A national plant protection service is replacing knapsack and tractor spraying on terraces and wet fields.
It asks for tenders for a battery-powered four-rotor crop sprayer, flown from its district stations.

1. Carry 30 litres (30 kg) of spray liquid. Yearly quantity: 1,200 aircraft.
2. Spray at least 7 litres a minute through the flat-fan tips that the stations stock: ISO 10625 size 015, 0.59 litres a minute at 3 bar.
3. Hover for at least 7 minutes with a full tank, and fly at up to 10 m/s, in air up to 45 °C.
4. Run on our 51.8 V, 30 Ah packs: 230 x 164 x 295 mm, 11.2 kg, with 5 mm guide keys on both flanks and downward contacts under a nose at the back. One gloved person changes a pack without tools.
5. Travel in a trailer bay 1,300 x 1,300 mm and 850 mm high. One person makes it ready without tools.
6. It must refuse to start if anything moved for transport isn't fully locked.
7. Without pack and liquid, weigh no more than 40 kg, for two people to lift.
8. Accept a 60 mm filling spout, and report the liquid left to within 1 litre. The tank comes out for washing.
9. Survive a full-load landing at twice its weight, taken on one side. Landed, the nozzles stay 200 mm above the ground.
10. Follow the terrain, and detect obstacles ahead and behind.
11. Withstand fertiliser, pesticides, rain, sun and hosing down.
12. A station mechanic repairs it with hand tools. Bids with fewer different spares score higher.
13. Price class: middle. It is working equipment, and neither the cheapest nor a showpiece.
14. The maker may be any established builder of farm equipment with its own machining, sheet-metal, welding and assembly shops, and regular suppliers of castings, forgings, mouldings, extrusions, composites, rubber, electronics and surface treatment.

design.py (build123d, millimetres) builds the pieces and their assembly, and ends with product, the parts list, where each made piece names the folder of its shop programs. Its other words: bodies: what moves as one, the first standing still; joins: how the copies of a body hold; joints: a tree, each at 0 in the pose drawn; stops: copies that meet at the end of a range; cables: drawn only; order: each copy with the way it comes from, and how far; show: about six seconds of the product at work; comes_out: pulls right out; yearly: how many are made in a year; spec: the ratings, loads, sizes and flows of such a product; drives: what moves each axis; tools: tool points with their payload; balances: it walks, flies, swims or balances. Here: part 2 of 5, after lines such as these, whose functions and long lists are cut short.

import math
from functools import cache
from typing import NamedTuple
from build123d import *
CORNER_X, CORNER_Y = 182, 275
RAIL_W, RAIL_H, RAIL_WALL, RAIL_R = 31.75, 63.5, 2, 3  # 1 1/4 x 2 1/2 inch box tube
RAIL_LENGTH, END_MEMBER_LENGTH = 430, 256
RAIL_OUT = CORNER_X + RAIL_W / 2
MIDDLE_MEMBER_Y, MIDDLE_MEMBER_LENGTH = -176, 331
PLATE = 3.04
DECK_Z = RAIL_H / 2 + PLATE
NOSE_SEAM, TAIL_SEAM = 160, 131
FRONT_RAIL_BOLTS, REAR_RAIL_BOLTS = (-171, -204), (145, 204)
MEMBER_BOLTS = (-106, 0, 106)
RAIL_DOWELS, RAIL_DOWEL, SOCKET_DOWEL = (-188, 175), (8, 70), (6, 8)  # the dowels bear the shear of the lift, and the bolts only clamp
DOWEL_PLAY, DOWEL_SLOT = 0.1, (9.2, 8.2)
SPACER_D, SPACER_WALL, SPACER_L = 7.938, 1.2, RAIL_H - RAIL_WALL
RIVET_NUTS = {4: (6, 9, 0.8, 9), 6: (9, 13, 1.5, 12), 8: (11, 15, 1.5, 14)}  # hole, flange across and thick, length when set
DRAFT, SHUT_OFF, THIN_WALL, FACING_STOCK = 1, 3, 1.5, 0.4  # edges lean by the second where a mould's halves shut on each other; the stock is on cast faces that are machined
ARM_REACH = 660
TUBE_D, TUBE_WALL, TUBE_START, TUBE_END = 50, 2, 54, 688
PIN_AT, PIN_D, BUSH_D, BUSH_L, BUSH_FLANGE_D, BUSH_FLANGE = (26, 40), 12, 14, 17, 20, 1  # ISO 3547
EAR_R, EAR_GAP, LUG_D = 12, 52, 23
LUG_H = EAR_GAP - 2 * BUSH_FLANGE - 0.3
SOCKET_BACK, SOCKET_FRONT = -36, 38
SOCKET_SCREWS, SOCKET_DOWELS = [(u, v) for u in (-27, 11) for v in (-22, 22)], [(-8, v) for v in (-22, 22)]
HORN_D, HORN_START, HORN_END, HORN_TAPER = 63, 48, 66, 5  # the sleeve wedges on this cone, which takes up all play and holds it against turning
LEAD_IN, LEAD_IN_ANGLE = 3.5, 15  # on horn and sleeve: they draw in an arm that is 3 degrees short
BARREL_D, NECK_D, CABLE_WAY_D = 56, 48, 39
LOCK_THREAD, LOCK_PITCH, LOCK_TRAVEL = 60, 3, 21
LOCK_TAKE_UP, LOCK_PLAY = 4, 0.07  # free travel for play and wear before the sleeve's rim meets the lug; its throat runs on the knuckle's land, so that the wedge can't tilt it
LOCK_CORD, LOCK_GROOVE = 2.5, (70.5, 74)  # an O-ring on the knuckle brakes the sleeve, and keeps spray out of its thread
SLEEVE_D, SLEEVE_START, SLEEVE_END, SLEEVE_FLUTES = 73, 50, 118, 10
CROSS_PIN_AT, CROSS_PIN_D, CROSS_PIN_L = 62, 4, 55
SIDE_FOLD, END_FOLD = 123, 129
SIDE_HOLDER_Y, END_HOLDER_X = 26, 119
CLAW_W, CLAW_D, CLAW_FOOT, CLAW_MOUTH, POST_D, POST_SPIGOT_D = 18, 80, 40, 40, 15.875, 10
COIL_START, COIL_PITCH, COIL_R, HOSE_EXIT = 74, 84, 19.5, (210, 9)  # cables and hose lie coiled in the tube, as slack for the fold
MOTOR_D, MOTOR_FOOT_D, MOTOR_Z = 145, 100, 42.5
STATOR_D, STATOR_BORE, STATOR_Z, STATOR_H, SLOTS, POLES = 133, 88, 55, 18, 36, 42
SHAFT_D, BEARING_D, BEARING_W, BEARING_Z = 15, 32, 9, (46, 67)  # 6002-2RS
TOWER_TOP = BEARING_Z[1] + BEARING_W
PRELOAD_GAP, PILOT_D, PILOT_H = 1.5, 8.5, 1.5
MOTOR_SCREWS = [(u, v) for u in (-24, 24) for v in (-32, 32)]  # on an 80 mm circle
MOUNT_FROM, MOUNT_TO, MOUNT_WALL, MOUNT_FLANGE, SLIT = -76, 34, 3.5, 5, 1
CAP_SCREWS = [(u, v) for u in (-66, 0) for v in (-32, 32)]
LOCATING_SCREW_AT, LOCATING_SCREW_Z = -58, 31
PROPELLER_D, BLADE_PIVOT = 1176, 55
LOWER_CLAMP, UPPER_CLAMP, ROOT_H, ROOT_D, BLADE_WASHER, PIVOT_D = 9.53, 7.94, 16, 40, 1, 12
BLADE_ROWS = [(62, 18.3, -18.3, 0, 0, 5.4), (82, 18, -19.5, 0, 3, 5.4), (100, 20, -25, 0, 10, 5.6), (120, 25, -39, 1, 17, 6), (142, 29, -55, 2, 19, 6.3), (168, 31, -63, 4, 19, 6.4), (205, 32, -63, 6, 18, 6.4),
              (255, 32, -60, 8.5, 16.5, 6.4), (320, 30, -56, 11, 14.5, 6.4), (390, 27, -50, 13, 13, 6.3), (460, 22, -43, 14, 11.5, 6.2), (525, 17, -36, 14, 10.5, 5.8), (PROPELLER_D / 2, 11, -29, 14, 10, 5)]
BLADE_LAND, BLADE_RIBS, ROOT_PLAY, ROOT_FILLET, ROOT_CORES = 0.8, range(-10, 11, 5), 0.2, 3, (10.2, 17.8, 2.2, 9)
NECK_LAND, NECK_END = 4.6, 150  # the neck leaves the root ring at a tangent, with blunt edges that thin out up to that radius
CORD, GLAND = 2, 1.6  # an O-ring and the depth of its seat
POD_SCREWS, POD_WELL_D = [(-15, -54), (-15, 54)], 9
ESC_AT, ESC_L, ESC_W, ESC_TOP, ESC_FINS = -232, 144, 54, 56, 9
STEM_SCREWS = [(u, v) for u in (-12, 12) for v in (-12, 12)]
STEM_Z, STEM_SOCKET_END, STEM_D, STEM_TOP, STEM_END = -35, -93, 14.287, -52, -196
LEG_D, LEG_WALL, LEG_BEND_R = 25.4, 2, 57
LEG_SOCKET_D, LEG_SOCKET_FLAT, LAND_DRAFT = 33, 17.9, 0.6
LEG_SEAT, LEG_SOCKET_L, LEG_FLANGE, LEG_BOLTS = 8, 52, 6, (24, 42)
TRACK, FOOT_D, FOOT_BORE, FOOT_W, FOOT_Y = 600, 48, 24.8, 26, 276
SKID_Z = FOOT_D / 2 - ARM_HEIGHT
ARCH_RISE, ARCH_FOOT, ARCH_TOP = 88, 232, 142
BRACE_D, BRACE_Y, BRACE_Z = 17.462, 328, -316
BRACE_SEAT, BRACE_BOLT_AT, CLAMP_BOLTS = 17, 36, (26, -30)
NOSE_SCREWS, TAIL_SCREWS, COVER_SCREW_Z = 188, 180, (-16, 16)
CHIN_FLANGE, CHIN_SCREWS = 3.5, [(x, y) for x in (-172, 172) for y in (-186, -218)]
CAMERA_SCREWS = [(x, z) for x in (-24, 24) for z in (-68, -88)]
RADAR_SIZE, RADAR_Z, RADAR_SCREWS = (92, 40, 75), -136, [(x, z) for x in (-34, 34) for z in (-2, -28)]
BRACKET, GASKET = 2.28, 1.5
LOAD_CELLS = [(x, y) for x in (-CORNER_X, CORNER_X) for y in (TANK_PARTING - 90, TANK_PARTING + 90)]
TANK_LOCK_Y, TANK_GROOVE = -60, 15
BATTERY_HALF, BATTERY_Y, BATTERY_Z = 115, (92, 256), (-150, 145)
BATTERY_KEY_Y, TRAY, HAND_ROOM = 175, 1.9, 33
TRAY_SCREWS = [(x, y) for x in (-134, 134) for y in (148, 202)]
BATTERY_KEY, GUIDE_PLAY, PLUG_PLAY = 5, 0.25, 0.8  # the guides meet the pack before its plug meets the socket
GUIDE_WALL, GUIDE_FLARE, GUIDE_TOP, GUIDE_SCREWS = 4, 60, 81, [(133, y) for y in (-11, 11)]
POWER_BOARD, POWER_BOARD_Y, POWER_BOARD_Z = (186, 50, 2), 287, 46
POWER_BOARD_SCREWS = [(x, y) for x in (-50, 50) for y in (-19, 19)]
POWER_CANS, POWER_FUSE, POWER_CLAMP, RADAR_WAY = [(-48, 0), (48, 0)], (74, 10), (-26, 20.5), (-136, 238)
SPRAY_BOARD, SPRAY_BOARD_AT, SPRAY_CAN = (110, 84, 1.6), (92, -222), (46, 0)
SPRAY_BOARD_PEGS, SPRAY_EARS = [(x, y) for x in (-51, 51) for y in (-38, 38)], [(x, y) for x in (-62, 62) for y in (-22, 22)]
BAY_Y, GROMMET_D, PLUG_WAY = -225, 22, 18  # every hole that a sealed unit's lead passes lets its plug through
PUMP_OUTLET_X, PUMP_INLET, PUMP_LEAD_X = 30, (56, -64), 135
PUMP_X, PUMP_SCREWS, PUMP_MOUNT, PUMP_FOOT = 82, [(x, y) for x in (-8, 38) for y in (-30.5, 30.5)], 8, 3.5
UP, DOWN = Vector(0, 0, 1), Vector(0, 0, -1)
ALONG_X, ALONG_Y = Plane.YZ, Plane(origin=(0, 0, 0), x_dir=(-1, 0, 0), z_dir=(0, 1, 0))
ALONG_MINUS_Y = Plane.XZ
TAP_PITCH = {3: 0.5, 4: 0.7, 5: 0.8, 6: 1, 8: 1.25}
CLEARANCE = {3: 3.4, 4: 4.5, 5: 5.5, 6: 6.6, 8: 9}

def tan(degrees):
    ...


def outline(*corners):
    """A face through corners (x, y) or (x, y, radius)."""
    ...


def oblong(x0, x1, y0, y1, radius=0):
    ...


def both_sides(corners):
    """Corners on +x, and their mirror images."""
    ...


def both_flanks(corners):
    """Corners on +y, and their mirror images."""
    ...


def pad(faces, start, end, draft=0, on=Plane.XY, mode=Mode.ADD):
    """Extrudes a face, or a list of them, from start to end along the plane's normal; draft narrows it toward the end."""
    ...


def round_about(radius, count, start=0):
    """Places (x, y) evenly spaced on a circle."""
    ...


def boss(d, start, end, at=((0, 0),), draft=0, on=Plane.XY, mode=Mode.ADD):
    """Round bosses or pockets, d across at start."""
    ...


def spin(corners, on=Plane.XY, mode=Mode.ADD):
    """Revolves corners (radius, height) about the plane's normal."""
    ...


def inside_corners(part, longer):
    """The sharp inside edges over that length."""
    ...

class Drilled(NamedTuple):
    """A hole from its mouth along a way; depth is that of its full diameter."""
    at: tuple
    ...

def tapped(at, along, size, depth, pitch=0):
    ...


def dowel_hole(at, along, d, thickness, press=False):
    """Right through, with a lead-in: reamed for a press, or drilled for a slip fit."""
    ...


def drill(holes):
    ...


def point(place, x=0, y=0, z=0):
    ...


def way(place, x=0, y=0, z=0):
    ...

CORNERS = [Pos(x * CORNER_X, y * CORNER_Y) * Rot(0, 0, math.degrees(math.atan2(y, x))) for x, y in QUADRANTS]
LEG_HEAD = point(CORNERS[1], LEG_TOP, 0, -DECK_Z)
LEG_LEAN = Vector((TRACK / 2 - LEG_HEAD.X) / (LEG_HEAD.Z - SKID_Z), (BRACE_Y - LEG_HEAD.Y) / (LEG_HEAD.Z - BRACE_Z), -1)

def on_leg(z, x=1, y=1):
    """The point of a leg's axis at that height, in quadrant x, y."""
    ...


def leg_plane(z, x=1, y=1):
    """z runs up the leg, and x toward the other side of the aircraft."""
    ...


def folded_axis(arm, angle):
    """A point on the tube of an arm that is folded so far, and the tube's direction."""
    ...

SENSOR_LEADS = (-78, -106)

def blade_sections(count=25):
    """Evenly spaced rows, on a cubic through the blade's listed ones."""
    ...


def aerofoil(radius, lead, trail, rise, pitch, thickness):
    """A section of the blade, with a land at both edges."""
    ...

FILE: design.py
def root_cores():
    """Pockets from both faces, rounded all over, keep the root's walls even."""
    inner, outer, web, count = ROOT_CORES
    plan = lambda less: outline(*both_flanks([(r, r * tan(180 / count) - web / 2 - less, corner - less) for r, corner in ((inner + less, 2.9), (outer - less, 2))]))
    with BuildPart(mode=Mode.PRIVATE) as core:
        loft([Pos(0, 0, 1.1) * plan(0.1), Pos(0, 0, ROOT_H / 2) * plan(0)], ruled=True)
        fillet(core.faces().sort_by(Axis.Z)[0].edges(), 0.7)
    add([Rot(over, 0, 360 * k / count) * core.part for k in range(count) for over in (0, 180)], mode=Mode.SUBTRACT)


@cache
def make_blade_ccw():
    r, h = ROOT_D / 2, ROOT_H / 2
    bore, top, land = PIVOT_D / 2 + 0.1, h - ROOT_PLAY, NECK_LAND / 2 - 0.8
    with BuildPart() as blade:  # glass-filled PBT, which takes up no water
        spin(both_flanks([(r - 1, h - 2), (r - 0.45, h - 2), (r - 0.05, land + 0.6, ROOT_FILLET), (r + ROOT_FILLET + 1.5, land)]))  # blends the ring's wall into both skins of the neck
        pad(oblong(0, 2 * r, BLADE_ROWS[0][2] + 1.3, BLADE_ROWS[0][1] - 1.3), -h, h, mode=Mode.INTERSECT)
        spin([(bore, -h), (r - 0.3, -h), (r, 0), (r - 0.3, top), (bore, top)])
        loft([aerofoil(*row) for row in blade_sections()])
        for y in BLADE_RIBS:  # they lead the root's depth out into the blade, as a solid neck would
            rib = lambda z, half: outline((y + 1.3, z), (y + 1, z + half), (y - 1, z + half), (y - 1.3, z), (y - 1, z - half), (y + 1, z - half))
            radius, lead, trail, rise, pitch, thickness = BLADE_ROWS[4]
            loft([ALONG_X.offset(math.sqrt((r - 1.6)**2 - y**2)) * rib(0, h - 0.5), ALONG_X.offset(radius - BLADE_PIVOT) * rib(rise + y * tan(pitch) + 1.2, 1.6)], ruled=True)
        root_cores()
        boss(PIVOT_D + 2.4 * CORD, h - GLAND, h, draft=-2, mode=Mode.SUBTRACT)  # seat of the friction ring
    return blade.part


def make_blade_cw():
    with BuildPart() as blade:
        mirror(make_blade_ccw(), Plane.XZ)
    return blade.part


# ======== Frame under the covers


def box_tube(length, holes):
    """A length of the frame's tube along x."""
    with BuildPart() as tube:
        pad(oblong(-RAIL_W / 2, RAIL_W / 2, -RAIL_H / 2, RAIL_H / 2, RAIL_R), -length / 2, length / 2, 0, ALONG_X)
        half_w, half_h = RAIL_W / 2 - RAIL_WALL, RAIL_H / 2 - RAIL_WALL
        pad(oblong(-half_w, half_w, -half_h, half_h, RAIL_R - RAIL_WALL), -length / 2, length / 2, 0, ALONG_X, Mode.SUBTRACT)
        drill(holes)
    return tube.part


def bolt_holes(places):
    """A spacer drops through the top wall, and stands on the bottom one."""
    return [Drilled((x, 0, side * RAIL_H / 2), DOWN * side, d, RAIL_WALL + 1, countersink=d + 0.8) for x in places for side, d in ((1, round(SPACER_D + 0.15, 1)), (-1, CLEARANCE[5]))]


def make_frame_spacer():
    with BuildPart() as spacer:
        boss(SPACER_D, 0, SPACER_L)
        boss(SPACER_D - 2 * SPACER_WALL, 0, SPACER_L, mode=Mode.SUBTRACT)
    return spacer.part


def post_holes(x, side):
    """A holder's post passes the outer wall, and is screwed to the inner one."""
    return [Drilled((x, -side * RAIL_W / 2, 0), (0, side, 0), POST_SPIGOT_D + 0.1, RAIL_WALL + 1), Drilled((x, side * RAIL_W / 2, 0), (0, -side, 0), CLEARANCE[6], RAIL_WALL + 1)]


def rail_holes(side):
    """x of the rail is y of the aircraft, so its outer face is toward -side."""
    flank = lambda x, z: (x, -side * RAIL_W / 2, z)
    inward = (0, side, 0)
    return [*bolt_holes(FRONT_RAIL_BOLTS + REAR_RAIL_BOLTS),
            *(dowel_hole((x, 0, face * RAIL_H / 2), DOWN * face, RAIL_DOWEL[0], RAIL_WALL) for x in RAIL_DOWELS for face in (1, -1)),
            *(Drilled(flank(x, z), inward, RIVET_NUTS[4][0], RAIL_WALL + 1) for x in (-NOSE_SCREWS, TAIL_SCREWS) for z in COVER_SCREW_Z),
            *post_holes(side * SIDE_HOLDER_Y, side),
            Drilled(flank(TANK_LOCK_Y, 0), inward, RIVET_NUTS[8][0], RAIL_WALL + 1), Drilled((TANK_LOCK_Y, side * RAIL_W / 2, 0), (0, -side, 0), CLEARANCE[8], RAIL_WALL + 1),
            Drilled((CHIN_SCREWS[0][1], side * (CORNER_X + CHIN_SCREWS[0][0]), -RAIL_H / 2), UP, 4, RAIL_WALL + 1),
            *(Drilled((y, 0, RAIL_H / 2), DOWN, RIVET_NUTS[6][0], RAIL_WALL + 1) for x, y in LOAD_CELLS if x > 0)]


def make_left_rail():
    return box_tube(RAIL_LENGTH, rail_holes(1))


def make_right_rail():
    return box_tube(RAIL_LENGTH, rail_holes(-1))


END_MEMBER_HOLES = [*bolt_holes(MEMBER_BOLTS), *post_holes(END_HOLDER_X, 1),
                    *(Drilled((x, -POWER_BOARD_Y - y + CORNER_Y, RAIL_H / 2), DOWN, 5, 4) for x, y in POWER_BOARD_SCREWS if y < 0)]
MIDDLE_MEMBER_HOLES = bolt_holes(MEMBER_BOLTS)


def make_end_member():
    return box_tube(END_MEMBER_LENGTH, END_MEMBER_HOLES)


def make_middle_member():
    return box_tube(MIDDLE_MEMBER_LENGTH, MIDDLE_MEMBER_HOLES)


def plate(face, holes=(), windows=(), taps=(), thickness=PLATE):
    """A laser-cut plate with round holes (x, y, d), windows, and holes that are drilled and tapped after."""
    with BuildPart() as flat:
        pad(face, 0, thickness)
        for d in {h[2] for h in holes}:
            boss(d, 0, thickness, [h[:2] for h in holes if h[2] == d], mode=Mode.SUBTRACT)
        for window in windows:
            pad(window, 0, thickness, mode=Mode.SUBTRACT)
        drill(taps)
    return flat.part


def plate_taps(places, size, thickness=PLATE):
    return [tapped((x, y, thickness), DOWN, size, thickness + 2 * TAP_PITCH[size]) for x, y in places]


def on_corner(arm, u, v):
    return tuple(point(CORNERS[arm], u, v))[:2]


def frame_bolts(end):
    """The through bolts at the nose (-1) or tail (1)."""
    rails = [(x, y) for x in (-CORNER_X, CORNER_X) for y in (FRONT_RAIL_BOLTS if end < 0 else REAR_RAIL_BOLTS)]
    return rails + [(x, y) for x in MEMBER_BOLTS for y in ((-CORNER_Y, MIDDLE_MEMBER_Y) if end < 0 else (CORNER_Y,))]


def frame_holes(end):
    sockets = [on_corner(arm, u, v) for arm in ((0, 3) if end < 0 else (1, 2)) for u, v in SOCKET_SCREWS]
    return [(x, y, CLEARANCE[5]) for x, y in frame_bolts(end) + sockets]


def dowel_holes(end, floor):
    """The rails' dowels are pressed into the floor; all others slip in from the sockets' side."""
    z, inward = (PLATE, DOWN) if floor else (0, UP)
    sockets = [on_corner(arm, u, v) for arm in ((0, 3) if end < 0 else (1, 2)) for u, v in SOCKET_DOWELS]
    return [*(dowel_hole((x, RAIL_DOWELS[end > 0], z), inward, RAIL_DOWEL[0], PLATE, floor) for x in (CORNER_X, -CORNER_X)[:1 + floor]), *(dowel_hole((x, y, z), inward, SOCKET_DOWEL[0], PLATE) for x, y in sockets)]


def dowel_slot(end):
    """A deck takes the right rail's dowel in a slot across the frame."""
    long, wide = DOWEL_SLOT
    return Pos(-CORNER_X, RAIL_DOWELS[end > 0]) * oblong(-long / 2, long / 2, -wide / 2, wide / 2, wide / 2 - 0.1)


def lobe(end):
    """The plates' corner over an arm socket."""
    x, y = on_corner(1, 21, -31)
    x2, y2 = on_corner(1, 21, 31)
    return [(RAIL_OUT, end * (y - x + RAIL_OUT), 10), (x, end * y, 7), (x2, end * y2, 7)]


def front_outline():
    x, y, radius = lobe(-1)[-1]
    return outline(*both_sides([(RAIL_OUT, -NOSE_SEAM, 3), *lobe(-1), (x + y + 295, -295, 10)]))


def rear_outline():
    x, y, radius = lobe(1)[-1]
    bay, back, notch = BATTERY_HALF + 2, BATTERY_Y[1] + 2, BATTERY_KEY + GUIDE_PLAY + GUIDE_WALL + 0.1
    guide = [(bay, back, 4), (bay, BATTERY_KEY_Y + notch), (BATTERY_HALF + notch, BATTERY_KEY_Y + notch), (BATTERY_HALF + notch, BATTERY_KEY_Y - notch), (bay, BATTERY_KEY_Y - notch), (bay, TAIL_SEAM, 3)]
    return outline(*both_sides([*guide, (RAIL_OUT, TAIL_SEAM, 3), *lobe(1), (x - y + 298, 298, 5), (118, 298, 5), (100, 315, 10)]))


AVIONICS = {"controller": (-16, BAY_Y), "receiver": (-85, BAY_Y), "radio": (-136, BAY_Y)}
DECK_WINDOWS, PURGE_WAY, PURGE_GROMMET_D = [(15, 45, -236, -210), (145, 173, -235, -216), (-176, -162, -234, -216)], (-13, -253.5), 6
CONTROLLER_DAMPERS = [(AVIONICS["controller"][0] + x, BAY_Y + y) for x in (-33, 33) for y in (-21, 21)]
UNIT_EARS = 28
RECEIVER_SCREWS = [(AVIONICS["receiver"][0], BAY_Y + y) for y in (-UNIT_EARS, UNIT_EARS)]
RADIO_SCREWS = [(AVIONICS["radio"][0], BAY_Y + y) for y in (-UNIT_EARS, UNIT_EARS)]
SPRAY_STANDOFFS = [(SPRAY_BOARD_AT[0] + x, SPRAY_BOARD_AT[1] + y) for x, y in SPRAY_EARS]
POWER_SCREWS = [(x, POWER_BOARD_Y + y) for x, y in POWER_BOARD_SCREWS]
GUIDE_BOLTS = [(side * x, BATTERY_KEY_Y + y) for side in (1, -1) for x, y in GUIDE_SCREWS]
METER_SCREWS = [(0, BAY_Y + y) for y in (-UNIT_EARS, UNIT_EARS)]
PUMP_BOLTS = [(side * (PUMP_X + x), BAY_Y + y) for side in (-1, 1) for x, y in PUMP_SCREWS]
REAR_RADAR_SCREWS = [(x, 305) for x in (-30, 30)]
LEAD_WINDOW, LEAD_WINDOW_AT = (38, 53, 8), [(x, 221.5) for x in (142, -142)]  # wide, long, corner
FRONT_DECK_TAPS = plate_taps(CONTROLLER_DAMPERS + RECEIVER_SCREWS + RADIO_SCREWS + SPRAY_STANDOFFS, 3) + dowel_holes(-1, False)
FRONT_FLOOR_TAPS = plate_taps(CHIN_SCREWS + METER_SCREWS, 3) + plate_taps(PUMP_BOLTS, 4) + dowel_holes(-1, True)
REAR_DECK_TAPS = plate_taps(POWER_SCREWS + GUIDE_BOLTS, 4) + dowel_holes(1, False)
REAR_FLOOR_TAPS = plate_taps(REAR_RADAR_SCREWS, 3) + dowel_holes(1, True)


def make_front_deck(taps=FRONT_DECK_TAPS):
    return plate(front_outline(), frame_holes(-1), [*(oblong(*window, 6) for window in DECK_WINDOWS), dowel_slot(-1)], taps)


def make_front_floor(taps=FRONT_FLOOR_TAPS):
    """Pumps and flow meter are screwed on from below, and come out that way."""
    ways = [(side * PUMP_LEAD_X, BAY_Y, GROMMET_D) for side in (-1, 1)] + [(*PURGE_WAY, PURGE_GROMMET_D)]
    return plate(front_outline(), frame_holes(-1) + ways, [oblong(-38, 38, BAY_Y - 19, BAY_Y + 19, 4)], taps)


def lead_window(grown=0):
    wide, long, corner = LEAD_WINDOW
    return oblong(-wide / 2 - grown, wide / 2 + grown, -long / 2 - grown, long / 2 + grown, corner + grown)


def make_rear_deck(taps=REAR_DECK_TAPS):
    return plate(rear_outline(), frame_holes(1), [*(Pos(x, y) * lead_window() for x, y in LEAD_WINDOW_AT), dowel_slot(1)], taps)


def make_rear_floor(taps=REAR_FLOOR_TAPS):
    return plate(rear_outline(), frame_holes(1) + [(*RADAR_WAY, GROMMET_D), *((x, y, CLEARANCE[5]) for x, y in TRAY_SCREWS)], [], taps)


GUIDE_FACE, GUIDE_HOLES = BATTERY_HALF + 1, [Drilled((x, y, DECK_Z + GUIDE_WALL + 0.1), DOWN, CLEARANCE[4], GUIDE_WALL + 1) for x, y in GUIDE_SCREWS]


def guide_form(wall, mode=Mode.ADD):
    """The channel for the pack's key on +x, grown by a wall; its mouth flares by 6 mm each way, and by 4 outward."""
    half, floor, over = BATTERY_KEY + GUIDE_PLAY + wall, BATTERY_HALF + BATTERY_KEY + GUIDE_PLAY + wall, 0 if wall else 1
    with BuildPart() as form:
        pad(outline(*both_sides([(half, -DECK_Z - over), (half, GUIDE_FLARE), (half + 6, GUIDE_TOP), (half + 6, GUIDE_TOP + 1)][:3 + over])), GUIDE_FACE, floor + 5, 2 * LAND_DRAFT, ALONG_X)
        pad(outline((GUIDE_FACE, -40), (floor, -40), (floor, GUIDE_FLARE), (floor + 4, GUIDE_TOP + 1), (GUIDE_FACE, GUIDE_TOP + 1)), -20, 20, 0, ALONG_MINUS_Y, Mode.INTERSECT)
    return add(form.part, mode=mode)


def guide_room(mode=Mode.SUBTRACT):
    guide_form(0, mode)
    pad(outline((GUIDE_FACE, GUIDE_FLARE), (GUIDE_FACE + 4, GUIDE_TOP + 1), (GUIDE_FACE, GUIDE_TOP + 1)), -20, 20, 0, ALONG_MINUS_Y, mode)


def guide_ends(mode=Mode.INTERSECT):
    """The channel's open ends lean, since the mould shuts off there."""
    pad(oblong(-30, 30, -DECK_Z, GUIDE_TOP), GUIDE_FACE, 145, SHUT_OFF + LAND_DRAFT, ALONG_X, mode)


@cache
def guide_moulding():
    """Stands in the notches of deck and floor, which bear its side loads."""
    with BuildPart() as guide:
        pad(oblong(-17, 17, DECK_Z - 1, DECK_Z + GUIDE_WALL + 0.35), GUIDE_FACE, 139, 2 * LAND_DRAFT, ALONG_X)
        split(bisect_by=Plane.XY.offset(DECK_Z))
        guide_form(GUIDE_WALL)
        with BuildPart() as rib:
            pad(oblong(-1.5, 1.5, DECK_Z + 1, GUIDE_TOP), GUIDE_FACE + 6, 139, LAND_DRAFT, ALONG_X)
            pad(outline((GUIDE_FACE, DECK_Z), (141, DECK_Z), (GUIDE_FACE + 9, GUIDE_TOP - 4), (GUIDE_FACE, GUIDE_TOP - 4)), -5, 5, 0, ALONG_MINUS_Y, Mode.INTERSECT)
        add(rib.part)
        guide_room()
        guide_ends()
    return guide.part


def make_battery_guide():
    with BuildPart() as guide:
        add(guide_moulding())
        drill(GUIDE_HOLES)
    return guide.part


def strip(path, thickness, radius):
    """The section of a sheet that is bent square at the corners of its middle line."""
    points = [Vector(p) for p in path]
    ways = [(b - a).normalized() for a, b in zip(points, points[1:])]
    sides = []
    for side in (1, -1):
        left = [Vector(-w.Y, w.X) * side * thickness / 2 for w in ways]
        corners = [(*tuple(p + a + b)[:2], radius + thickness * (u.cross(w).Z * side < 0)) for p, a, b, u, w in zip(points[1:], left, left[1:], ways, ways[1:])]
        sides.append([tuple(points[0] + left[0])[:2], *corners, tuple(points[-1] + left[-1])[:2]])
    return outline(*sides[0], *sides[1][::-1])


TRAY_R, TRAY_Y = 3, (136, 214)
TRAY_PATH = both_sides([(146, -DECK_Z - TRAY / 2), (BATTERY_HALF + 7, -DECK_Z - TRAY / 2), (BATTERY_HALF + 7, BATTERY_Z[0] - TRAY / 2)])


def make_battery_tray():
    with BuildPart() as tray:
        pad(strip(TRAY_PATH, TRAY, TRAY_R), -TRAY_Y[0], -TRAY_Y[1], 0, ALONG_MINUS_Y)
        boss(CLEARANCE[5], -DECK_Z, -DECK_Z - TRAY, TRAY_SCREWS, mode=Mode.SUBTRACT)
        boss(TRAY_VENT_D, BATTERY_Z[0], BATTERY_Z[0] - TRAY, TRAY_VENTS, mode=Mode.SUBTRACT)
    return tray.part


TRAY_VENT_D, TRAY_VENTS = 44, [(x, BATTERY_KEY_Y) for x in (-70, 0, 70)]
TEE_Z = -164


def make_sensor_plate():
    """Carries camera, radar and suction tee on the chin's face."""
    face = outline(*both_sides([(34, -58, 4), (34, -100, 2), (46, -100, 3), (46, -172, 5)]))
    holes = [(x, z, CLEARANCE[4]) for x, z in CAMERA_SCREWS] + [(x, RADAR_Z + z, CLEARANCE[4]) for x, z in RADAR_SCREWS]
    return plate(face, holes + [(0, z, PLUG_WAY) for z in SENSOR_LEADS], thickness=BRACKET)


REAR_BRACKET_Y, REAR_BRACKET_HALF, REAR_RADAR_Z = 286, 44, -84
REAR_BRACKET_HOLES = [(0, 26, PLUG_WAY), *((x, z, CLEARANCE[4]) for x, z in RADAR_SCREWS)]
REAR_BRACKET_PATH = [(314, -DECK_Z - BRACKET / 2), (REAR_BRACKET_Y - BRACKET / 2, -DECK_Z - BRACKET / 2), (REAR_BRACKET_Y - BRACKET / 2, REAR_RADAR_Z - 38)]


def make_radar_bracket():
    with BuildPart() as bracket:
        pad(strip(REAR_BRACKET_PATH, BRACKET, TRAY_R), -REAR_BRACKET_HALF, REAR_BRACKET_HALF, 0, ALONG_X)
        boss(CLEARANCE[3], -DECK_Z, -DECK_Z - BRACKET, REAR_RADAR_SCREWS, mode=Mode.SUBTRACT)
        for x, z, d in REAR_BRACKET_HOLES:
            boss(d, REAR_BRACKET_Y - BRACKET, REAR_BRACKET_Y, [(x, REAR_RADAR_Z + z)], 0, ALONG_Y, Mode.SUBTRACT)
    return bracket.part


# ======== Arm holders


def holder_reach(arm, angle, across):
    """How far from the middle the folded tube crosses a holder's line."""
    at, along = folded_axis(arm, angle)
    return (at + along * ((across - at.Y) / along.Y)).X if arm == 0 else -(at + along * ((across - at.X) / along.X)).Y


SIDE_POST_L = round(holder_reach(0, SIDE_FOLD, SIDE_HOLDER_Y) - CLAW_FOOT - RAIL_OUT - 1.2, 1)
END_POST_L = round(holder_reach(3, END_FOLD, END_HOLDER_X) - CLAW_FOOT - CORNER_Y - RAIL_W / 2, 1)
POST_THREAD, POST_FOOT = 14, RAIL_WALL - RAIL_W  # z = 0 is the tube's outer face


def post_profile(length):
    spigot, r = POST_SPIGOT_D / 2, POST_D / 2
    return [(spigot - 0.5, POST_FOOT), (spigot, POST_FOOT + 0.5), (spigot, 0.5), (r - 0.5, 0.5), (r, 1), (r, length - 0.5), (r - 0.5, length)]


def holder_post(length):
    with BuildPart() as post:
        spin([(0, POST_FOOT), *post_profile(length), (0, length)])
        drill([tapped((0, 0, POST_FOOT), UP, 6, POST_THREAD), tapped((0, 0, length), DOWN, 6, POST_THREAD)])
    return post.part


def make_side_post():
    return holder_post(SIDE_POST_L)


def make_end_post():
    return holder_post(END_POST_L)


CLAW_SEAT = 7


@cache
def claw_moulding():
    """Opens toward +x; the folded tube snaps in past its lips."""
    grip, half = TUBE_D / 2, CLAW_W / 2
    lip = (math.sqrt(grip**2 - (CLAW_MOUTH / 2)**2), CLAW_MOUTH / 2)
    jaw = [lip, (19, CLAW_D / 2 - 8), (14, CLAW_D / 2), (2, grip + 11), (-18, grip + 8), (-CLAW_FOOT, 15)]
    with BuildSketch() as shape:
        with BuildLine():
            Polyline(*both_flanks(jaw))
            ThreePointArc((lip[0], -lip[1]), (-grip, 0), lip)
        make_face()
        add(oblong(CLAW_SEAT - CLAW_FOOT, -grip + 3, -6, 6), mode=Mode.SUBTRACT)
    with BuildSketch() as pockets:
        add(outline(*both_flanks([(15.5, 31), (13, 35.5), (2.7, grip + 7.5), (-16.5, grip + 4.6), (-CLAW_FOOT + 3.5, 13.5)])))
        Circle(grip + 3, mode=Mode.SUBTRACT)
        add(oblong(-CLAW_FOOT, 0, -9.5, 9.5), mode=Mode.SUBTRACT)
        add(oblong(0, 30, -grip, grip), mode=Mode.SUBTRACT)
    with BuildPart() as claw:
        pad(shape.sketch.face(), -half, half)
        for side in (-1, 1):
            pad(list(pockets.faces()), side * half, side * 2.5, mode=Mode.SUBTRACT)
    return claw.part


CLAW_HOLES = [Drilled((-CLAW_FOOT, 0, 0), (1, 0, 0), CLEARANCE[6], CLAW_SEAT + 2)]


def make_claw():
    with BuildPart() as claw:
        add(claw_moulding())
        drill(CLAW_HOLES)
    return claw.part


# ======== Landing gear


def leg_corners():
    """The corners of the middle line of the leg frame on +x, from the rear socket to the front one."""
    top = LEG_HEAD + LEG_LEAN.normalized() * LEG_SEAT
    arch = on_leg(SKID_Z + ARCH_RISE)
    rear = [top, on_leg(SKID_Z), Vector(TRACK / 2, ARCH_FOOT, SKID_Z), Vector(arch.X, ARCH_TOP, arch.Z)]
    return rear + [Vector(p.X, -p.Y, p.Z) for p in rear[::-1]]


def across(place, z, d, width):
    """A cross hole along x of a place."""
    return Drilled(point(place, width / 2, 0, z), way(place, x=-1), d, width + 1)

LEG_HOLES = [hole for y in (-1, 1) for hole in (*(across(leg_plane(-DECK_Z, 1, y).location, -z, CLEARANCE[5], LEG_D) for z in LEG_BOLTS), *(across(leg_plane(BRACE_Z, 1, y).location * Rot(0, 0, 90), z, CLEARANCE[4], LEG_D) for z in CLAMP_BOLTS))]


def make_leg_frame():
    corners = leg_corners()
    with BuildPart() as frame:
        with BuildLine() as path:
            FilletPolyline(corners, radius=LEG_BEND_R)
        with BuildSketch(Plane(origin=corners[0], z_dir=corners[1] - corners[0])):
            Circle(LEG_D / 2)
            Circle(LEG_D / 2 - LEG_WALL, mode=Mode.SUBTRACT)
        sweep(path=path.line)
        drill(LEG_HOLES)
    return frame.part


def leg_flange(x):
    """The underside of the floor plate as a rear leg socket on that side sees it, with x along the arm."""
    return leg_plane(-DECK_Z, x, 1).location.inverse() * CORNERS[1 if x > 0 else 2] * Pos(0, 0, -DECK_Z)


@cache
def leg_socket_casting(x):
    flange, down = leg_flange(x), -LEG_SOCKET_L
    with BuildPart() as socket:
        loft([flange * oblong(-34, 18, -29, 29, 7), Pos(0, 0, -LEG_FLANGE / way(flange, z=1).Z) * flange * oblong(-33.7, 17.7, -28.7, 28.7, 6.7)], ruled=True)
        boss(LEG_SOCKET_D + 2, 8, down, draft=DRAFT)
        for side in (-1, 1):  # lands for the cross bolts
            loft([Plane.XY.offset(z) * oblong(*sorted((side * 10, side * (LEG_SOCKET_FLAT + z * tan(LAND_DRAFT)))), -half, half) for z, half in ((4, 6.5), (down + 3, 5.5))], ruled=True)
        split(bisect_by=Plane(flange), keep=Keep.BOTTOM)
        boss(LEG_D - 0.6, down, -LEG_SEAT - 0.4, draft=DRAFT, mode=Mode.SUBTRACT)
        boss(19, -LEG_SEAT - 1, 8, draft=2, mode=Mode.SUBTRACT)
    return socket.part


def leg_socket_holes(x):
    flange = leg_flange(x)
    return [*(Drilled(point(flange, u, v), way(flange, z=-1), CLEARANCE[5], LEG_FLANGE + 0.5) for u, v in SOCKET_SCREWS), *(across(Pos(), -z, CLEARANCE[5], 2 * LEG_SOCKET_FLAT) for z in LEG_BOLTS)]


def leg_socket(x):
    with BuildPart() as socket:
        add(leg_socket_casting(x))
        r = LEG_D / 2 + 0.05
        spin([(0, -LEG_SEAT), (r, -LEG_SEAT), (r, 0.6 - LEG_SOCKET_L), (r + 0.6, -LEG_SOCKET_L), (0, -LEG_SOCKET_L)], mode=Mode.SUBTRACT)
        drill(leg_socket_holes(x))
    return socket.part


def make_leg_socket_a():
    return leg_socket(1)


def make_leg_socket_b():
    return leg_socket(-1)


BRACE_LENGTH = round(2 * (on_leg(BRACE_Z).X - BRACE_SEAT), 1)
BRACE_HOLES = [Drilled((side * (on_leg(BRACE_Z).X - BRACE_BOLT_AT), -BRACE_D / 2, 0), (0, 1, 0), CLEARANCE[4], BRACE_D + 1) for side in (-1, 1)]
BRACE_ROLL = math.degrees(math.atan(LEG_LEAN.Y))
BRACE_WAY = Plane(origin=(0, 0, 0), x_dir=(0, 1, 0), z_dir=way(leg_plane(BRACE_Z).location.inverse() * Pos(on_leg(BRACE_Z)), x=-1))
CLAMP_ENDS, CLAMP_D, CLAMP_NOSE, CLAMP_NOSE_D, CLAMP_FLAT, CLAMP_NOSE_FLAT, CLAMP_HORN = (-44, 38), 31.5, 46, 23.5, 16.3, 12.3, 21
CLAMP_LANDS = [*(((0, z), CLAMP_FLAT) for z in CLAMP_BOLTS), ((BRACE_WAY.z_dir.X * BRACE_BOLT_AT, BRACE_WAY.z_dir.Z * BRACE_BOLT_AT), CLAMP_NOSE_FLAT)]


def make_brace():
    with BuildPart() as brace:
        boss(BRACE_D, -BRACE_LENGTH / 2, BRACE_LENGTH / 2, on=ALONG_X)
        boss(BRACE_D - 2 * THIN_WALL, -BRACE_LENGTH / 2, BRACE_LENGTH / 2, on=ALONG_X, mode=Mode.SUBTRACT)
        drill(BRACE_HOLES)
    return brace.part


def clamp_bores(mode=Mode.SUBTRACT):
    boss(LEG_D, -60, 60, mode=mode)
    spin([(0, BRACE_SEAT - 1), (BRACE_D / 2, BRACE_SEAT - 0.2), (BRACE_D / 2, 60), (0, 60)], BRACE_WAY, mode)


@cache
def make_brace_clamp_a():
    """The half on -y of the split tee that joins leg and brace."""
    (low, high), r = CLAMP_ENDS, CLAMP_D / 2
    with BuildPart() as clamp:
        spin([(0, low), (LEG_D / 2, low), (r - 1, low + 0.8), (r, low + 6), (r, high - 4), (r - 1, high - 0.8), (LEG_D / 2, high), (0, high)])
        spin([(0, 0), (CLAMP_NOSE_D / 2, 0), (CLAMP_NOSE_D / 2, CLAMP_NOSE - 1), (BRACE_D / 2, CLAMP_NOSE), (0, CLAMP_NOSE)], BRACE_WAY)
        u, z = CLAMP_LANDS[-1][0]
        boss(13, z - BRACE_D / 2, z - CLAMP_HORN, [(u, 0)], 14)  # a horn under the nose
        for at, flat in CLAMP_LANDS:
            boss(9, flat, 0, [at], -2, ALONG_MINUS_Y)
            boss(CLEARANCE[4], flat, 0, [at], 0, ALONG_MINUS_Y, Mode.SUBTRACT)
        clamp_bores()
        split(bisect_by=ALONG_MINUS_Y.offset(SLIT / 2))
    return clamp.part


def make_brace_clamp_b():
    with BuildPart() as clamp:
        mirror(make_brace_clamp_a(), Plane.XZ)
    return clamp.part


def foot_pockets(mode=Mode.SUBTRACT):
    boss(5.5, FOOT_W / 2, 3 - FOOT_W / 2, round_about(18, 10), DRAFT, mode=mode)


def make_foot():
    with BuildPart() as foot:
        r, half = FOOT_D / 2, FOOT_W / 2
        spin([(FOOT_BORE / 2, -half), (r, -half, 3), (r, half, 3), (FOOT_BORE / 2, half)])
        boss(4, -half, half, round_about(r + 0.5, 10, 18), mode=Mode.SUBTRACT)
        foot_pockets()
    return foot.part


SADDLE_FOOT, SADDLE_SCREWS = 0.6 - BRACE_D / 2, [(x, y) for x in (-32, 32) for y in (-17, 17)]


def saddle_seat(mode=Mode.SUBTRACT):
    pad(outline(*both_sides([(BRACE_D / 2 + 0.4, SADDLE_FOOT - 1), (BRACE_D / 2, BRACE_D / 2, BRACE_D / 2 - 0.1)])), -70, 70, 0, ALONG_X, mode)


def saddle_ends(mode=Mode.INTERSECT):
    pad(oblong(-44, 44, -30, 30), SADDLE_FOOT, 20, SHUT_OFF, mode=mode)


def make_radar_saddle():
    """Squeezes the front brace against the back of the terrain radar."""
    foot = SADDLE_FOOT
    with BuildPart() as saddle:
        pad(oblong(-44, 44, -22, 22, 4), foot, foot + 3)
        pad(outline(*both_sides([(12.6, foot + 1), (BRACE_D / 2 + 3, BRACE_D / 2 + 3, BRACE_D / 2 + 2.5)])), -44, 44, 0, ALONG_X)
        fillet(inside_corners(saddle.part, 50), 1.5)
        saddle_seat()
        saddle_ends()
        boss(CLEARANCE[4], foot, foot + 3, SADDLE_SCREWS, mode=Mode.SUBTRACT)
    return saddle.part


# ======== Fold and lock

SOCKET_STOCK = 0.3
SOCKET_TAPS = [tapped((u, v, side * RAIL_H / 2), (0, 0, -side), 5, 9) for u, v in SOCKET_SCREWS for side in (-1, 1)]
PIN_BORE = Drilled((*PIN_AT, RAIL_H / 2), DOWN, PIN_D - 0.2, RAIL_H + 1, countersink=PIN_D + 0.6, ream=PIN_D)
SWITCH_SCREWS, SWITCH_BACK, SWITCH_H, SWITCH_GAP, SWITCH_SLOT = [(28, z) for z in (-6, 6)], 20, 6, 2, 1
LEAD_CLAMP_AT, LEAD_CLAMP_L, SOCKET_WALL, CLAMPED_LEADS = -8, 12, 4, [(-12, z) for z in (4, -4)]
SOCKET_JIG_HOLES = [*(tapped((u, -HORN_D / 2, z), (0, 1, 0), 3, 5) for u, z in SWITCH_SCREWS), Drilled((LEAD_CLAMP_AT, -HORN_D / 2, 0), (0, 1, 0), CLEARANCE[4], 5),
                    *(dowel_hole((u, v, side * RAIL_H / 2), DOWN * side, SOCKET_DOWEL[0], 7, True) for u, v in SOCKET_DOWELS for side in (-1, 1))]


def cone(x, play=0):
    """A point of the lock's cone."""
    return HORN_D / 2 - (x - HORN_START) * tan(HORN_TAPER) + play, x


HORN_CONE = [(cone(HORN_END - LEAD_IN)[0] - LEAD_IN * tan(LEAD_IN_ANGLE), HORN_END), cone(HORN_END - LEAD_IN), cone(HORN_START - 2)]
HORN_SEAT = [(BARREL_D / 2 + 0.05, HORN_END), (BARREL_D / 2 + 0.05, SOCKET_FRONT + 0.6), (EAR_GAP / 2 - 1.5, SOCKET_FRONT + 0.6)]


def socket_room(mode=Mode.SUBTRACT):
    """The channel for the cables and the half bore for the knuckle; both open toward the fold."""
    back, half = SOCKET_WALL - HORN_D / 2, EAR_GAP / 2 - 1.1
    loft([ALONG_Y.offset(v) * oblong(-SOCKET_FRONT + 6 - grow, 45, -half - grow, half + grow, 3) for v, grow in ((back, 0), (back + 90, 90 * tan(0.6)))], ruled=True, mode=mode)
    pad(outline((0, -half - 0.3), (60, -half - 0.9), (60, half + 0.9), (0, half + 0.3)), SOCKET_FRONT - 8, SOCKET_FRONT + 5, 0, ALONG_X, mode)
    boss(2 * half + 0.6, SOCKET_FRONT - 8, SOCKET_FRONT + 1, on=ALONG_X, mode=mode)
    boss(BARREL_D - 2 * SOCKET_STOCK, SOCKET_FRONT + 0.9, HORN_END + 3, on=ALONG_X, mode=mode)


@cache
def socket_casting():
    (u, v), half, back = PIN_AT, RAIL_H / 2 + SOCKET_STOCK, -HORN_D / 2
    with BuildPart() as horn:
        spin([(0, SOCKET_FRONT - 2), (HORN_D / 2, SOCKET_FRONT - 2), (HORN_D / 2, HORN_START - 1), cone(HORN_START + 2, FACING_STOCK), *((r + FACING_STOCK, x) for r, x in HORN_CONE[1::-1]), (0, HORN_END)], ALONG_X)
        pad(oblong(-HORN_END, 0, -40, 40), 0, -40, DRAFT, ALONG_Y, Mode.INTERSECT)
    with BuildPart() as socket:
        plan = [(SOCKET_BACK - back * tan(SHUT_OFF), back, 1), (SOCKET_FRONT, back, 1), (SOCKET_FRONT + 0.6, 0), (SOCKET_FRONT - 0.2, v + EAR_R, EAR_R - 0.4), (u - EAR_R, v + EAR_R, EAR_R), (u - 2 * EAR_R, 30, 8), (SOCKET_BACK + 0.6, 30, 5), (SOCKET_BACK, 0)]
        pad(outline(*plan), -half - 1, half + 1)
        pad(outline(*both_flanks([(back - 1, half + 0.25), (0, half + 0.55), (v + EAR_R + 1, half)])), -50, 50, 0, ALONG_X, Mode.INTERSECT)
        add(horn.part)
        socket_room()
    return socket.part


def make_arm_socket():
    with BuildPart() as socket:
        add(socket_casting())
        pad(oblong(-60, 80, -60, 60), -RAIL_H / 2, RAIL_H / 2, mode=Mode.INTERSECT)
        pad(oblong(SOCKET_BACK - 1, 50, EAR_FLOOR, 60), -EAR_GAP / 2, EAR_GAP / 2, mode=Mode.SUBTRACT)
        spin([*HORN_CONE, (HORN_D / 2 + 2, HORN_CONE[-1][1]), (HORN_D / 2 + 2, HORN_END)], ALONG_X, Mode.SUBTRACT)
        spin([(0, HORN_END), *HORN_SEAT[:2], (0, HORN_SEAT[1][1])], ALONG_X, Mode.SUBTRACT)
        drill([*SOCKET_TAPS, PIN_BORE, *SOCKET_JIG_HOLES])
    return socket.part


EAR_FLOOR = PIN_AT[1] - BUSH_FLANGE_D / 2 - 0.5
BARREL_START, THREAD_START, KNUCKLE_START = SOCKET_FRONT + 2, LOCK_GROOVE[1], PIN_AT[0] + 1
LUG_BACK, LUG_FRONT, LUG_WALL, LUG_FILLET = PIN_AT[0] - LUG_D / 2 + 0.5, SLEEVE_START - LOCK_TAKE_UP, 5, 5
BARREL_LAND = LUG_FRONT + LUG_FILLET  # from here on the barrel is turned, and bears in the horn
LUG_BORES = [Drilled((*PIN_AT, side * LUG_H / 2), DOWN * side, BUSH_D - 0.5, depth, countersink=BUSH_D + 0.8, ream=BUSH_D - 0.03) for side, depth in ((1, LUG_H + 1), (-1, 2))]
CROSS_PIN_BORES = [Drilled((CROSS_PIN_AT, 0, side * BARREL_D / 2), DOWN * side, CROSS_PIN_D + 0.1, 6) for side in (1, -1)]


def knuckle_core(mode=Mode.SUBTRACT):
    spin([(0, LUG_BACK - 1), (CABLE_WAY_D / 2 - 0.15, LUG_BACK - 1), (CABLE_WAY_D / 2, KNUCKLE_START), (CABLE_WAY_D / 2 + 0.2, BARREL_START), (TUBE_D / 2 - 3, TUBE_START - 4), (TUBE_D / 2 - 2.9, TUBE_START + 0.4), (TUBE_D / 2 - 0.9, TUBE_START + 0.4), (TUBE_D / 2 - 0.3, SLEEVE_END + 1), (TUBE_D / 2, SLEEVE_END + 30), (0, SLEEVE_END + 30)], ALONG_X, mode)


@cache
def knuckle_casting():
    """The lug alone bears the arm's lift, should the sleeve be slack."""
    (u, v), wall, barrel = PIN_AT, LUG_WALL, BARREL_D / 2
    thread, clear = LOCK_THREAD / 2 + FACING_STOCK, barrel - 0.5
    lug = outline((LUG_BACK, v), (LUG_BACK, 15, 6), (KNUCKLE_START + 2, 2), (BARREL_LAND, 2), (BARREL_LAND, barrel), (u + 9.5, v + 6))
    pocket = outline((LUG_BACK + wall, 16, 4), (LUG_FRONT - wall, 16, 4), (LUG_FRONT - wall, v - 2, 3.5), (u + 6, v - 11, 5), (LUG_BACK + wall, v - 12, 4))
    with BuildPart() as pockets:  # they leave the lug two walls and a web
        for side in (-1, 1):
            pad(pocket, side * (LUG_H / 2 - 1), side * wall / 2, DRAFT)
        boss(NECK_D + 1, 0, LUG_FRONT, on=ALONG_X, mode=Mode.SUBTRACT)
    with BuildPart() as knuckle:
        for side in (-1, 1):
            boss(LUG_D, 0, side * (LUG_H / 2 + FACING_STOCK), [PIN_AT], DRAFT)
            pad(lug, 0, side * (LUG_H / 2 - 1), DRAFT)
        spin([(clear - 0.1, HORN_END), (clear - 0.1, LUG_FRONT, LUG_FILLET), (v + 4, LUG_FRONT - 0.6), (v + 4, HORN_END)], ALONG_X, Mode.SUBTRACT)
        spin([(0, KNUCKLE_START), (CABLE_WAY_D / 2, KNUCKLE_START), (NECK_D / 2, KNUCKLE_START + 0.7), (NECK_D / 2, BARREL_START - 0.3), (clear, BARREL_START + 0.3), (clear, BARREL_LAND + 0.5), (barrel + FACING_STOCK, BARREL_LAND + 2.5),
              (barrel + FACING_STOCK, HORN_END), (thread, HORN_END + 2), (thread, SLEEVE_END + 0.3), (TUBE_D / 2 - 1, SLEEVE_END + 0.9), (0, SLEEVE_END + 0.9)], ALONG_X)
        add(pockets.part, mode=Mode.SUBTRACT)
        knuckle_core()
        for side in (-1, 1):
            boss(BUSH_D - 1, side * (LUG_H / 2 + FACING_STOCK), 0, [PIN_AT], 1.5, mode=Mode.SUBTRACT)
    return knuckle.part


KNUCKLE_OUTSIDE = [(LOCK_THREAD / 2 - 2, SLEEVE_END), (LOCK_THREAD / 2, SLEEVE_END - 2), (LOCK_THREAD / 2, HORN_END + 2.5), (BARREL_D / 2, HORN_END + 0.5), (BARREL_D / 2, BARREL_LAND)]
KNUCKLE_BORE = [(TUBE_D / 2 + 0.7, SLEEVE_END), (TUBE_D / 2 + 0.1, SLEEVE_END - 0.6), (TUBE_D / 2 + 0.1, TUBE_START), (TUBE_D / 2 - 3.5, TUBE_START)]


def make_knuckle():
    with BuildPart() as knuckle:
        add(knuckle_casting())
        spin([(0, SLEEVE_END + 2), (0, SLEEVE_END), *KNUCKLE_OUTSIDE, (33, BARREL_LAND), (33, SLEEVE_END + 2)], ALONG_X, Mode.SUBTRACT)
        spin([(r, x) for r, ends in ((BARREL_D / 2, LOCK_GROOVE), (LOCK_THREAD, LOCK_GROOVE[::-1])) for x in ends], ALONG_X, Mode.SUBTRACT)
        spin([(0, SLEEVE_END), *KNUCKLE_BORE, (0, TUBE_START)], ALONG_X, Mode.SUBTRACT)
        for side in (-1, 1):
            boss(LUG_D + 1, side * LUG_H / 2, side * EAR_GAP / 2, [PIN_AT], mode=Mode.SUBTRACT)
        drill([*LUG_BORES, *CROSS_PIN_BORES])
    return knuckle.part


# The shank passes right through the lower ear; the nut nips the ears by 0.1, and then stops on its shoulder.
PIN_SHOULDER, PIN_THREAD, PIN_THREAD_END, PIN_HEAD, PIN_FLATS = 0.1 - RAIL_H, 8, -RAIL_H - 12, 3, 14
PIN_RELIEF, PIN_HEAD_D = (PIN_THREAD / 2 - 0.8, PIN_SHOULDER - 2), 17
PIN_PROFILE = [(PIN_THREAD / 2 - 0.8, PIN_THREAD_END), (PIN_THREAD / 2, PIN_THREAD_END + 0.8), (PIN_THREAD / 2, PIN_SHOULDER), (PIN_D / 2 - 0.4, PIN_SHOULDER), (PIN_D / 2 - 0.025, PIN_SHOULDER + 0.5), (PIN_D / 2 - 0.025, 0), (PIN_HEAD_D / 2, 0), (PIN_HEAD_D / 2, PIN_HEAD)]


def make_hinge_pin():
    with BuildPart() as pin:
        spin([(0, PIN_THREAD_END), *PIN_PROFILE, (0, PIN_HEAD)])
        spin([PIN_RELIEF, (PIN_D / 2, PIN_RELIEF[1]), (PIN_D / 2, PIN_SHOULDER), (PIN_RELIEF[0], PIN_SHOULDER)], mode=Mode.SUBTRACT)
        pad([oblong(-9, 9, *sorted((side * PIN_FLATS / 2, side * 9))) for side in (-1, 1)], 0, PIN_HEAD, mode=Mode.SUBTRACT)
    return pin.part


SLEEVE_CROWN, SLEEVE_STEP, SLEEVE_THREAD_END = SLEEVE_END - 20, THREAD_START + LOCK_TAKE_UP + LOCK_PITCH, SLEEVE_END - 8
SLEEVE_MOUTH, SLEEVE_THROAT = cone(SLEEVE_START + LEAD_IN), cone(HORN_START + ((HORN_D - LOCK_THREAD) / 2 - LOCK_PLAY) / tan(HORN_TAPER))
SLEEVE_BORE = [(SLEEVE_MOUTH[0] + LEAD_IN * tan(LEAD_IN_ANGLE), SLEEVE_START), SLEEVE_MOUTH, SLEEVE_THROAT, (SLEEVE_THROAT[0], SLEEVE_STEP), (LOCK_THREAD / 2, SLEEVE_STEP), (LOCK_THREAD / 2, SLEEVE_THREAD_END)]


@cache
def sleeve_casting():
    """Along x. The flutes run out toward the mouth."""
    r, crown = SLEEVE_D / 2, SLEEVE_CROWN
    with BuildPart() as sleeve:
        runout = [(LOCK_THREAD / 2 + 0.6, SLEEVE_END), (LOCK_THREAD / 2 + 0.4, SLEEVE_THREAD_END)]
        inside = [*runout, (LOCK_THREAD / 2 - 1.9, SLEEVE_THREAD_END), (LOCK_THREAD / 2 - 2.6, SLEEVE_STEP + 0.4), (SLEEVE_THROAT[0] - 0.7, SLEEVE_STEP - 0.4), (SLEEVE_THROAT[0] - 0.4, SLEEVE_THROAT[1]), cone(SLEEVE_START, -0.5)]
        spin([(r - 2.2, SLEEVE_START), (r - 0.6, SLEEVE_START + 5), (r, crown), (r - 0.3, crown + 8), (r - 3.2, SLEEVE_END), *inside], ALONG_X)
        flute = spin([(0, SLEEVE_START - 1), (8.8, SLEEVE_START - 1), (8.2, crown - 14), (5.5, crown - 3), (0, crown - 3)], ALONG_X, Mode.PRIVATE)
        with Locations([(0, y, z) for y, z in round_about(r + 6.6, SLEEVE_FLUTES, 18)]):
            add(flute, mode=Mode.SUBTRACT)
    return sleeve.part


def make_lock_sleeve():
    with BuildPart() as sleeve:
        add(sleeve_casting())
        spin([(0, SLEEVE_START), *SLEEVE_BORE, (0, SLEEVE_THREAD_END)], ALONG_X, Mode.SUBTRACT)
    return sleeve.part


def esc_window(grown=0):
    """The way into the tube for the controller's supply and signal leads, from the controller's middle."""
    return oblong(-65.5 - grown, -44.5 + grown, -11 - grown, 11 + grown, 6 + grown)


def make_arm_tube():
    with BuildPart() as tube:
        boss(TUBE_D, TUBE_START, TUBE_END, on=ALONG_X)
        boss(TUBE_D - 2 * TUBE_WALL, TUBE_START, TUBE_END, on=ALONG_X, mode=Mode.SUBTRACT)
        boss(CROSS_PIN_D + 0.1, -30, 30, [(CROSS_PIN_AT, 0)], mode=Mode.SUBTRACT)
        boss(5.1, 0, 30, [(ARM_REACH + LOCATING_SCREW_AT, 0)], mode=Mode.SUBTRACT)
        boss(8, 0, -30, [(ARM_REACH + ESC_AT, 0)], mode=Mode.SUBTRACT)  # drain, and way for the antenna's plug
        pad(Pos(ARM_REACH + ESC_AT, 0) * esc_window(), 0, 30, mode=Mode.SUBTRACT)
        pad(oblong(HOSE_EXIT[0] - 16, HOSE_EXIT[0] + 16, HOSE_EXIT[1] - 9, HOSE_EXIT[1] + 9, 7), 0, 30, 0, ALONG_MINUS_Y, Mode.SUBTRACT)
    return tube.part


# ======== Motor mount inside the pod

STEM_BOSSES = round_about(math.hypot(*STEM_SCREWS[0]), 4)  # the bar stands at 45 degrees to the arm
MOUNT_HOLES = [*(tapped((u, v, SLIT / 2), UP, 5, 11) for u, v in CAP_SCREWS), *(tapped((u, v, SLIT / 2), UP, 4, 9) for u, v in POD_SCREWS),
               *(Drilled((u, v, MOTOR_Z + PILOT_H), DOWN, CLEARANCE[5], 8) for u, v in MOTOR_SCREWS), Drilled((LOCATING_SCREW_AT, 0, LOCATING_SCREW_Z), DOWN, 4.2, 11, 5, 9)]
CAP_HOLES = [*(Drilled((u, v, -SLIT / 2), DOWN, CLEARANCE[5], MOUNT_FLANGE + 1) for u, v in CAP_SCREWS), *(tapped((u, v, STEM_Z), UP, 4, 9) for u, v in STEM_BOSSES)]


def half_shell(side, end, plan):
    """One half of the split clamp round the tube, with its flange."""
    pad(outline(*both_flanks(plan)), side * SLIT / 2, side * (SLIT / 2 + MOUNT_FLANGE), 2)
    r = TUBE_D / 2 + MOUNT_WALL
    spin([(0, MOUNT_FROM + 0.2), (r, MOUNT_FROM + 1), (r, end - 1), (0, end - 0.2)], ALONG_X)
    split(bisect_by=Plane.XY.offset(side * SLIT / 2), keep=Keep.TOP if side > 0 else Keep.BOTTOM)


def motor_wells(mode=Mode.SUBTRACT):
    boss(11.6, SLIT / 2, MOTOR_Z - 5, MOTOR_SCREWS, 1.5, mode=mode)
    boss(3.8, SLIT / 2, 12.5, CAP_SCREWS, 1.5, mode=mode)
    boss(3, SLIT / 2, 10.5, POD_SCREWS, 1.5, mode=mode)


@cache
def mount_casting():
    u, v = POD_SCREWS[1]
    with BuildPart() as mount:
        half_shell(1, MOUNT_TO, [(MOUNT_FROM, 39, 5), (-38, 41, 10), (u - 5, v + 6, 7), (u + 5, v + 6, 7), (4, 42, 10), (MOUNT_TO + 1, 42, 8)])
        boss(18, SLIT / 2, MOTOR_Z, MOTOR_SCREWS, 2)
        boss(PILOT_D - 0.2, MOTOR_Z, MOTOR_Z + PILOT_H, MOTOR_SCREWS, 10)  # pilots for the motor's base
        boss(10.6, SLIT / 2, 16, CAP_SCREWS, 2)
        boss(9, SLIT / 2, 13.5, POD_SCREWS, 2)
        boss(11, 20, LOCATING_SCREW_Z, [(LOCATING_SCREW_AT, 0)], 2)
        pad([oblong(-66, 24, v - 2, v + 2) for v in (-32, 32)], SLIT / 2, 15, 2)
        boss(TUBE_D, MOUNT_FROM - 1, MOUNT_TO + 2, on=ALONG_X, mode=Mode.SUBTRACT)
        motor_wells()
    return mount.part


def make_motor_mount():
    with BuildPart() as mount:
        add(mount_casting())
        drill(MOUNT_HOLES)
    return mount.part


@cache
def cap_casting():
    with BuildPart() as cap:
        half_shell(-1, 22, [(MOUNT_FROM, 38.5, 5), (9, 38.5, 5), (22, 28, 2)])
        boss(9, STEM_Z, -14, STEM_BOSSES, -2)
        pad([oblong(u - 4.7, u + 4.7, *sorted((v - math.copysign(4.7, v), 2 * v)), 4.5) for u, v in MOTOR_SCREWS], 0, -15, -1.5, mode=Mode.SUBTRACT)  # the motor's screws pass the fitted cap
        boss(TUBE_D, MOUNT_FROM - 1, MOUNT_TO, on=ALONG_X, mode=Mode.SUBTRACT)
    return cap.part


def make_mount_cap():
    with BuildPart() as cap:
        add(cap_casting())
        drill(CAP_HOLES)
    return cap.part


# ======== Motor

BASE_HOLES = [tapped((u, v, MOTOR_Z + PILOT_H + 0.3), UP, 5, 11) for u, v in MOTOR_SCREWS]
CARRIER_TOP = STATOR_Z + STATOR_H
BASE_OUTSIDE = [(STATOR_BORE / 2 - 0.62, CARRIER_TOP), (STATOR_BORE / 2 - 0.02, CARRIER_TOP - 0.6), (STATOR_BORE / 2 - 0.02, STATOR_Z), (STATOR_BORE / 2 + 2.5, STATOR_Z)]
# The lower bearing is pressed in (32 N7) and bears the lift; the upper one slides (32 G6) on a wave spring, which preloads both.
SEAT_R, SLIDE_R, SPRING_Z = BEARING_D / 2 - 0.01, BEARING_D / 2 + 0.01, BEARING_Z[1] - PRELOAD_GAP
UPPER_SEAT = [(SLIDE_R + 0.5, TOWER_TOP), (SLIDE_R, TOWER_TOP - 0.5), (SLIDE_R, SPRING_Z), (12.5, SPRING_Z)]
LOWER_SEAT = [(SEAT_R + 0.5, MOTOR_Z), (SEAT_R, MOTOR_Z + 0.5), (SEAT_R, BEARING_Z[0] + BEARING_W), (12.5, BEARING_Z[0] + BEARING_W)]


def base_cores(mode=Mode.SUBTRACT):
    boss(3.8, MOTOR_Z, MOTOR_Z + 13, MOTOR_SCREWS, 1.5, mode=mode)
    boss(PILOT_D, MOTOR_Z, MOTOR_Z + PILOT_H + 0.3, MOTOR_SCREWS, 10, mode=mode)


@cache
def base_casting():
    r, bore, floor = STATOR_BORE / 2, BEARING_D / 2, MOTOR_Z + 3
    lower, upper = BEARING_Z[0] + BEARING_W, SPRING_Z
    with BuildPart() as base:
        spin([(bore - 0.3, MOTOR_Z), (MOTOR_FOOT_D / 2, MOTOR_Z), (MOTOR_FOOT_D / 2 - 0.15, MOTOR_Z + 4.5), (r + 2.2, MOTOR_Z + 4.5), (r + 2, STATOR_Z + 0.3), (r + 0.7, STATOR_Z + 0.3), (r + 0.3, CARRIER_TOP), (r - 2.6, CARRIER_TOP), (r - 3.4, floor, 1.5),
              (bore + 3.8, floor, 1.5), (bore + 3, TOWER_TOP), (bore - 0.3, TOWER_TOP), (bore - 0.6, upper + 0.4), (13.7, upper + 0.4), (13.5, (lower + upper) / 2), (13.7, lower - 0.4), (bore - 0.7, lower - 0.4)])
        for u, v in MOTOR_SCREWS:
            boss(10, floor, floor + 15, [(u * 0.99, v * 0.99)], 2)
            pad(Rot(0, 0, math.degrees(math.atan2(v, u))) * oblong(bore + 2, r - 2, -1.8, 1.8), floor, CARRIER_TOP - 4, 1.2)
        boss(16, floor, MOTOR_Z, round_about(29, 4), 3, mode=Mode.SUBTRACT)
        base_cores()
    return base.part


def make_motor_base():
    with BuildPart() as base:
        add(base_casting())
        spin([(STATOR_BORE / 2 - 0.62, CARRIER_TOP + 1), *BASE_OUTSIDE, (STATOR_BORE / 2 + 2.5, CARRIER_TOP + 1)], mode=Mode.SUBTRACT)
        spin([(12.5, TOWER_TOP), *UPPER_SEAT], mode=Mode.SUBTRACT)
        spin([(12.5, MOTOR_Z), *LOWER_SEAT], mode=Mode.SUBTRACT)
        drill(BASE_HOLES)
    return base.part


def make_stator():
    """The lamination stack, without its winding."""
    r, yoke = STATOR_D / 2, STATOR_BORE / 2 + 5
    with BuildSketch() as lamination:
        Circle(yoke)
        with PolarLocations(r - 1, SLOTS):
            Rectangle(2.4, 9.4)
        with PolarLocations((yoke + r) / 2 - 1, SLOTS):
            Rectangle(r - yoke, 4.4)
        Circle(r, mode=Mode.INTERSECT)
        Circle(STATOR_BORE / 2, mode=Mode.SUBTRACT)
    with BuildPart() as stator:
        extrude(Pos(0, 0, STATOR_Z) * lamination.sketch, STATOR_H)
    return stator.part
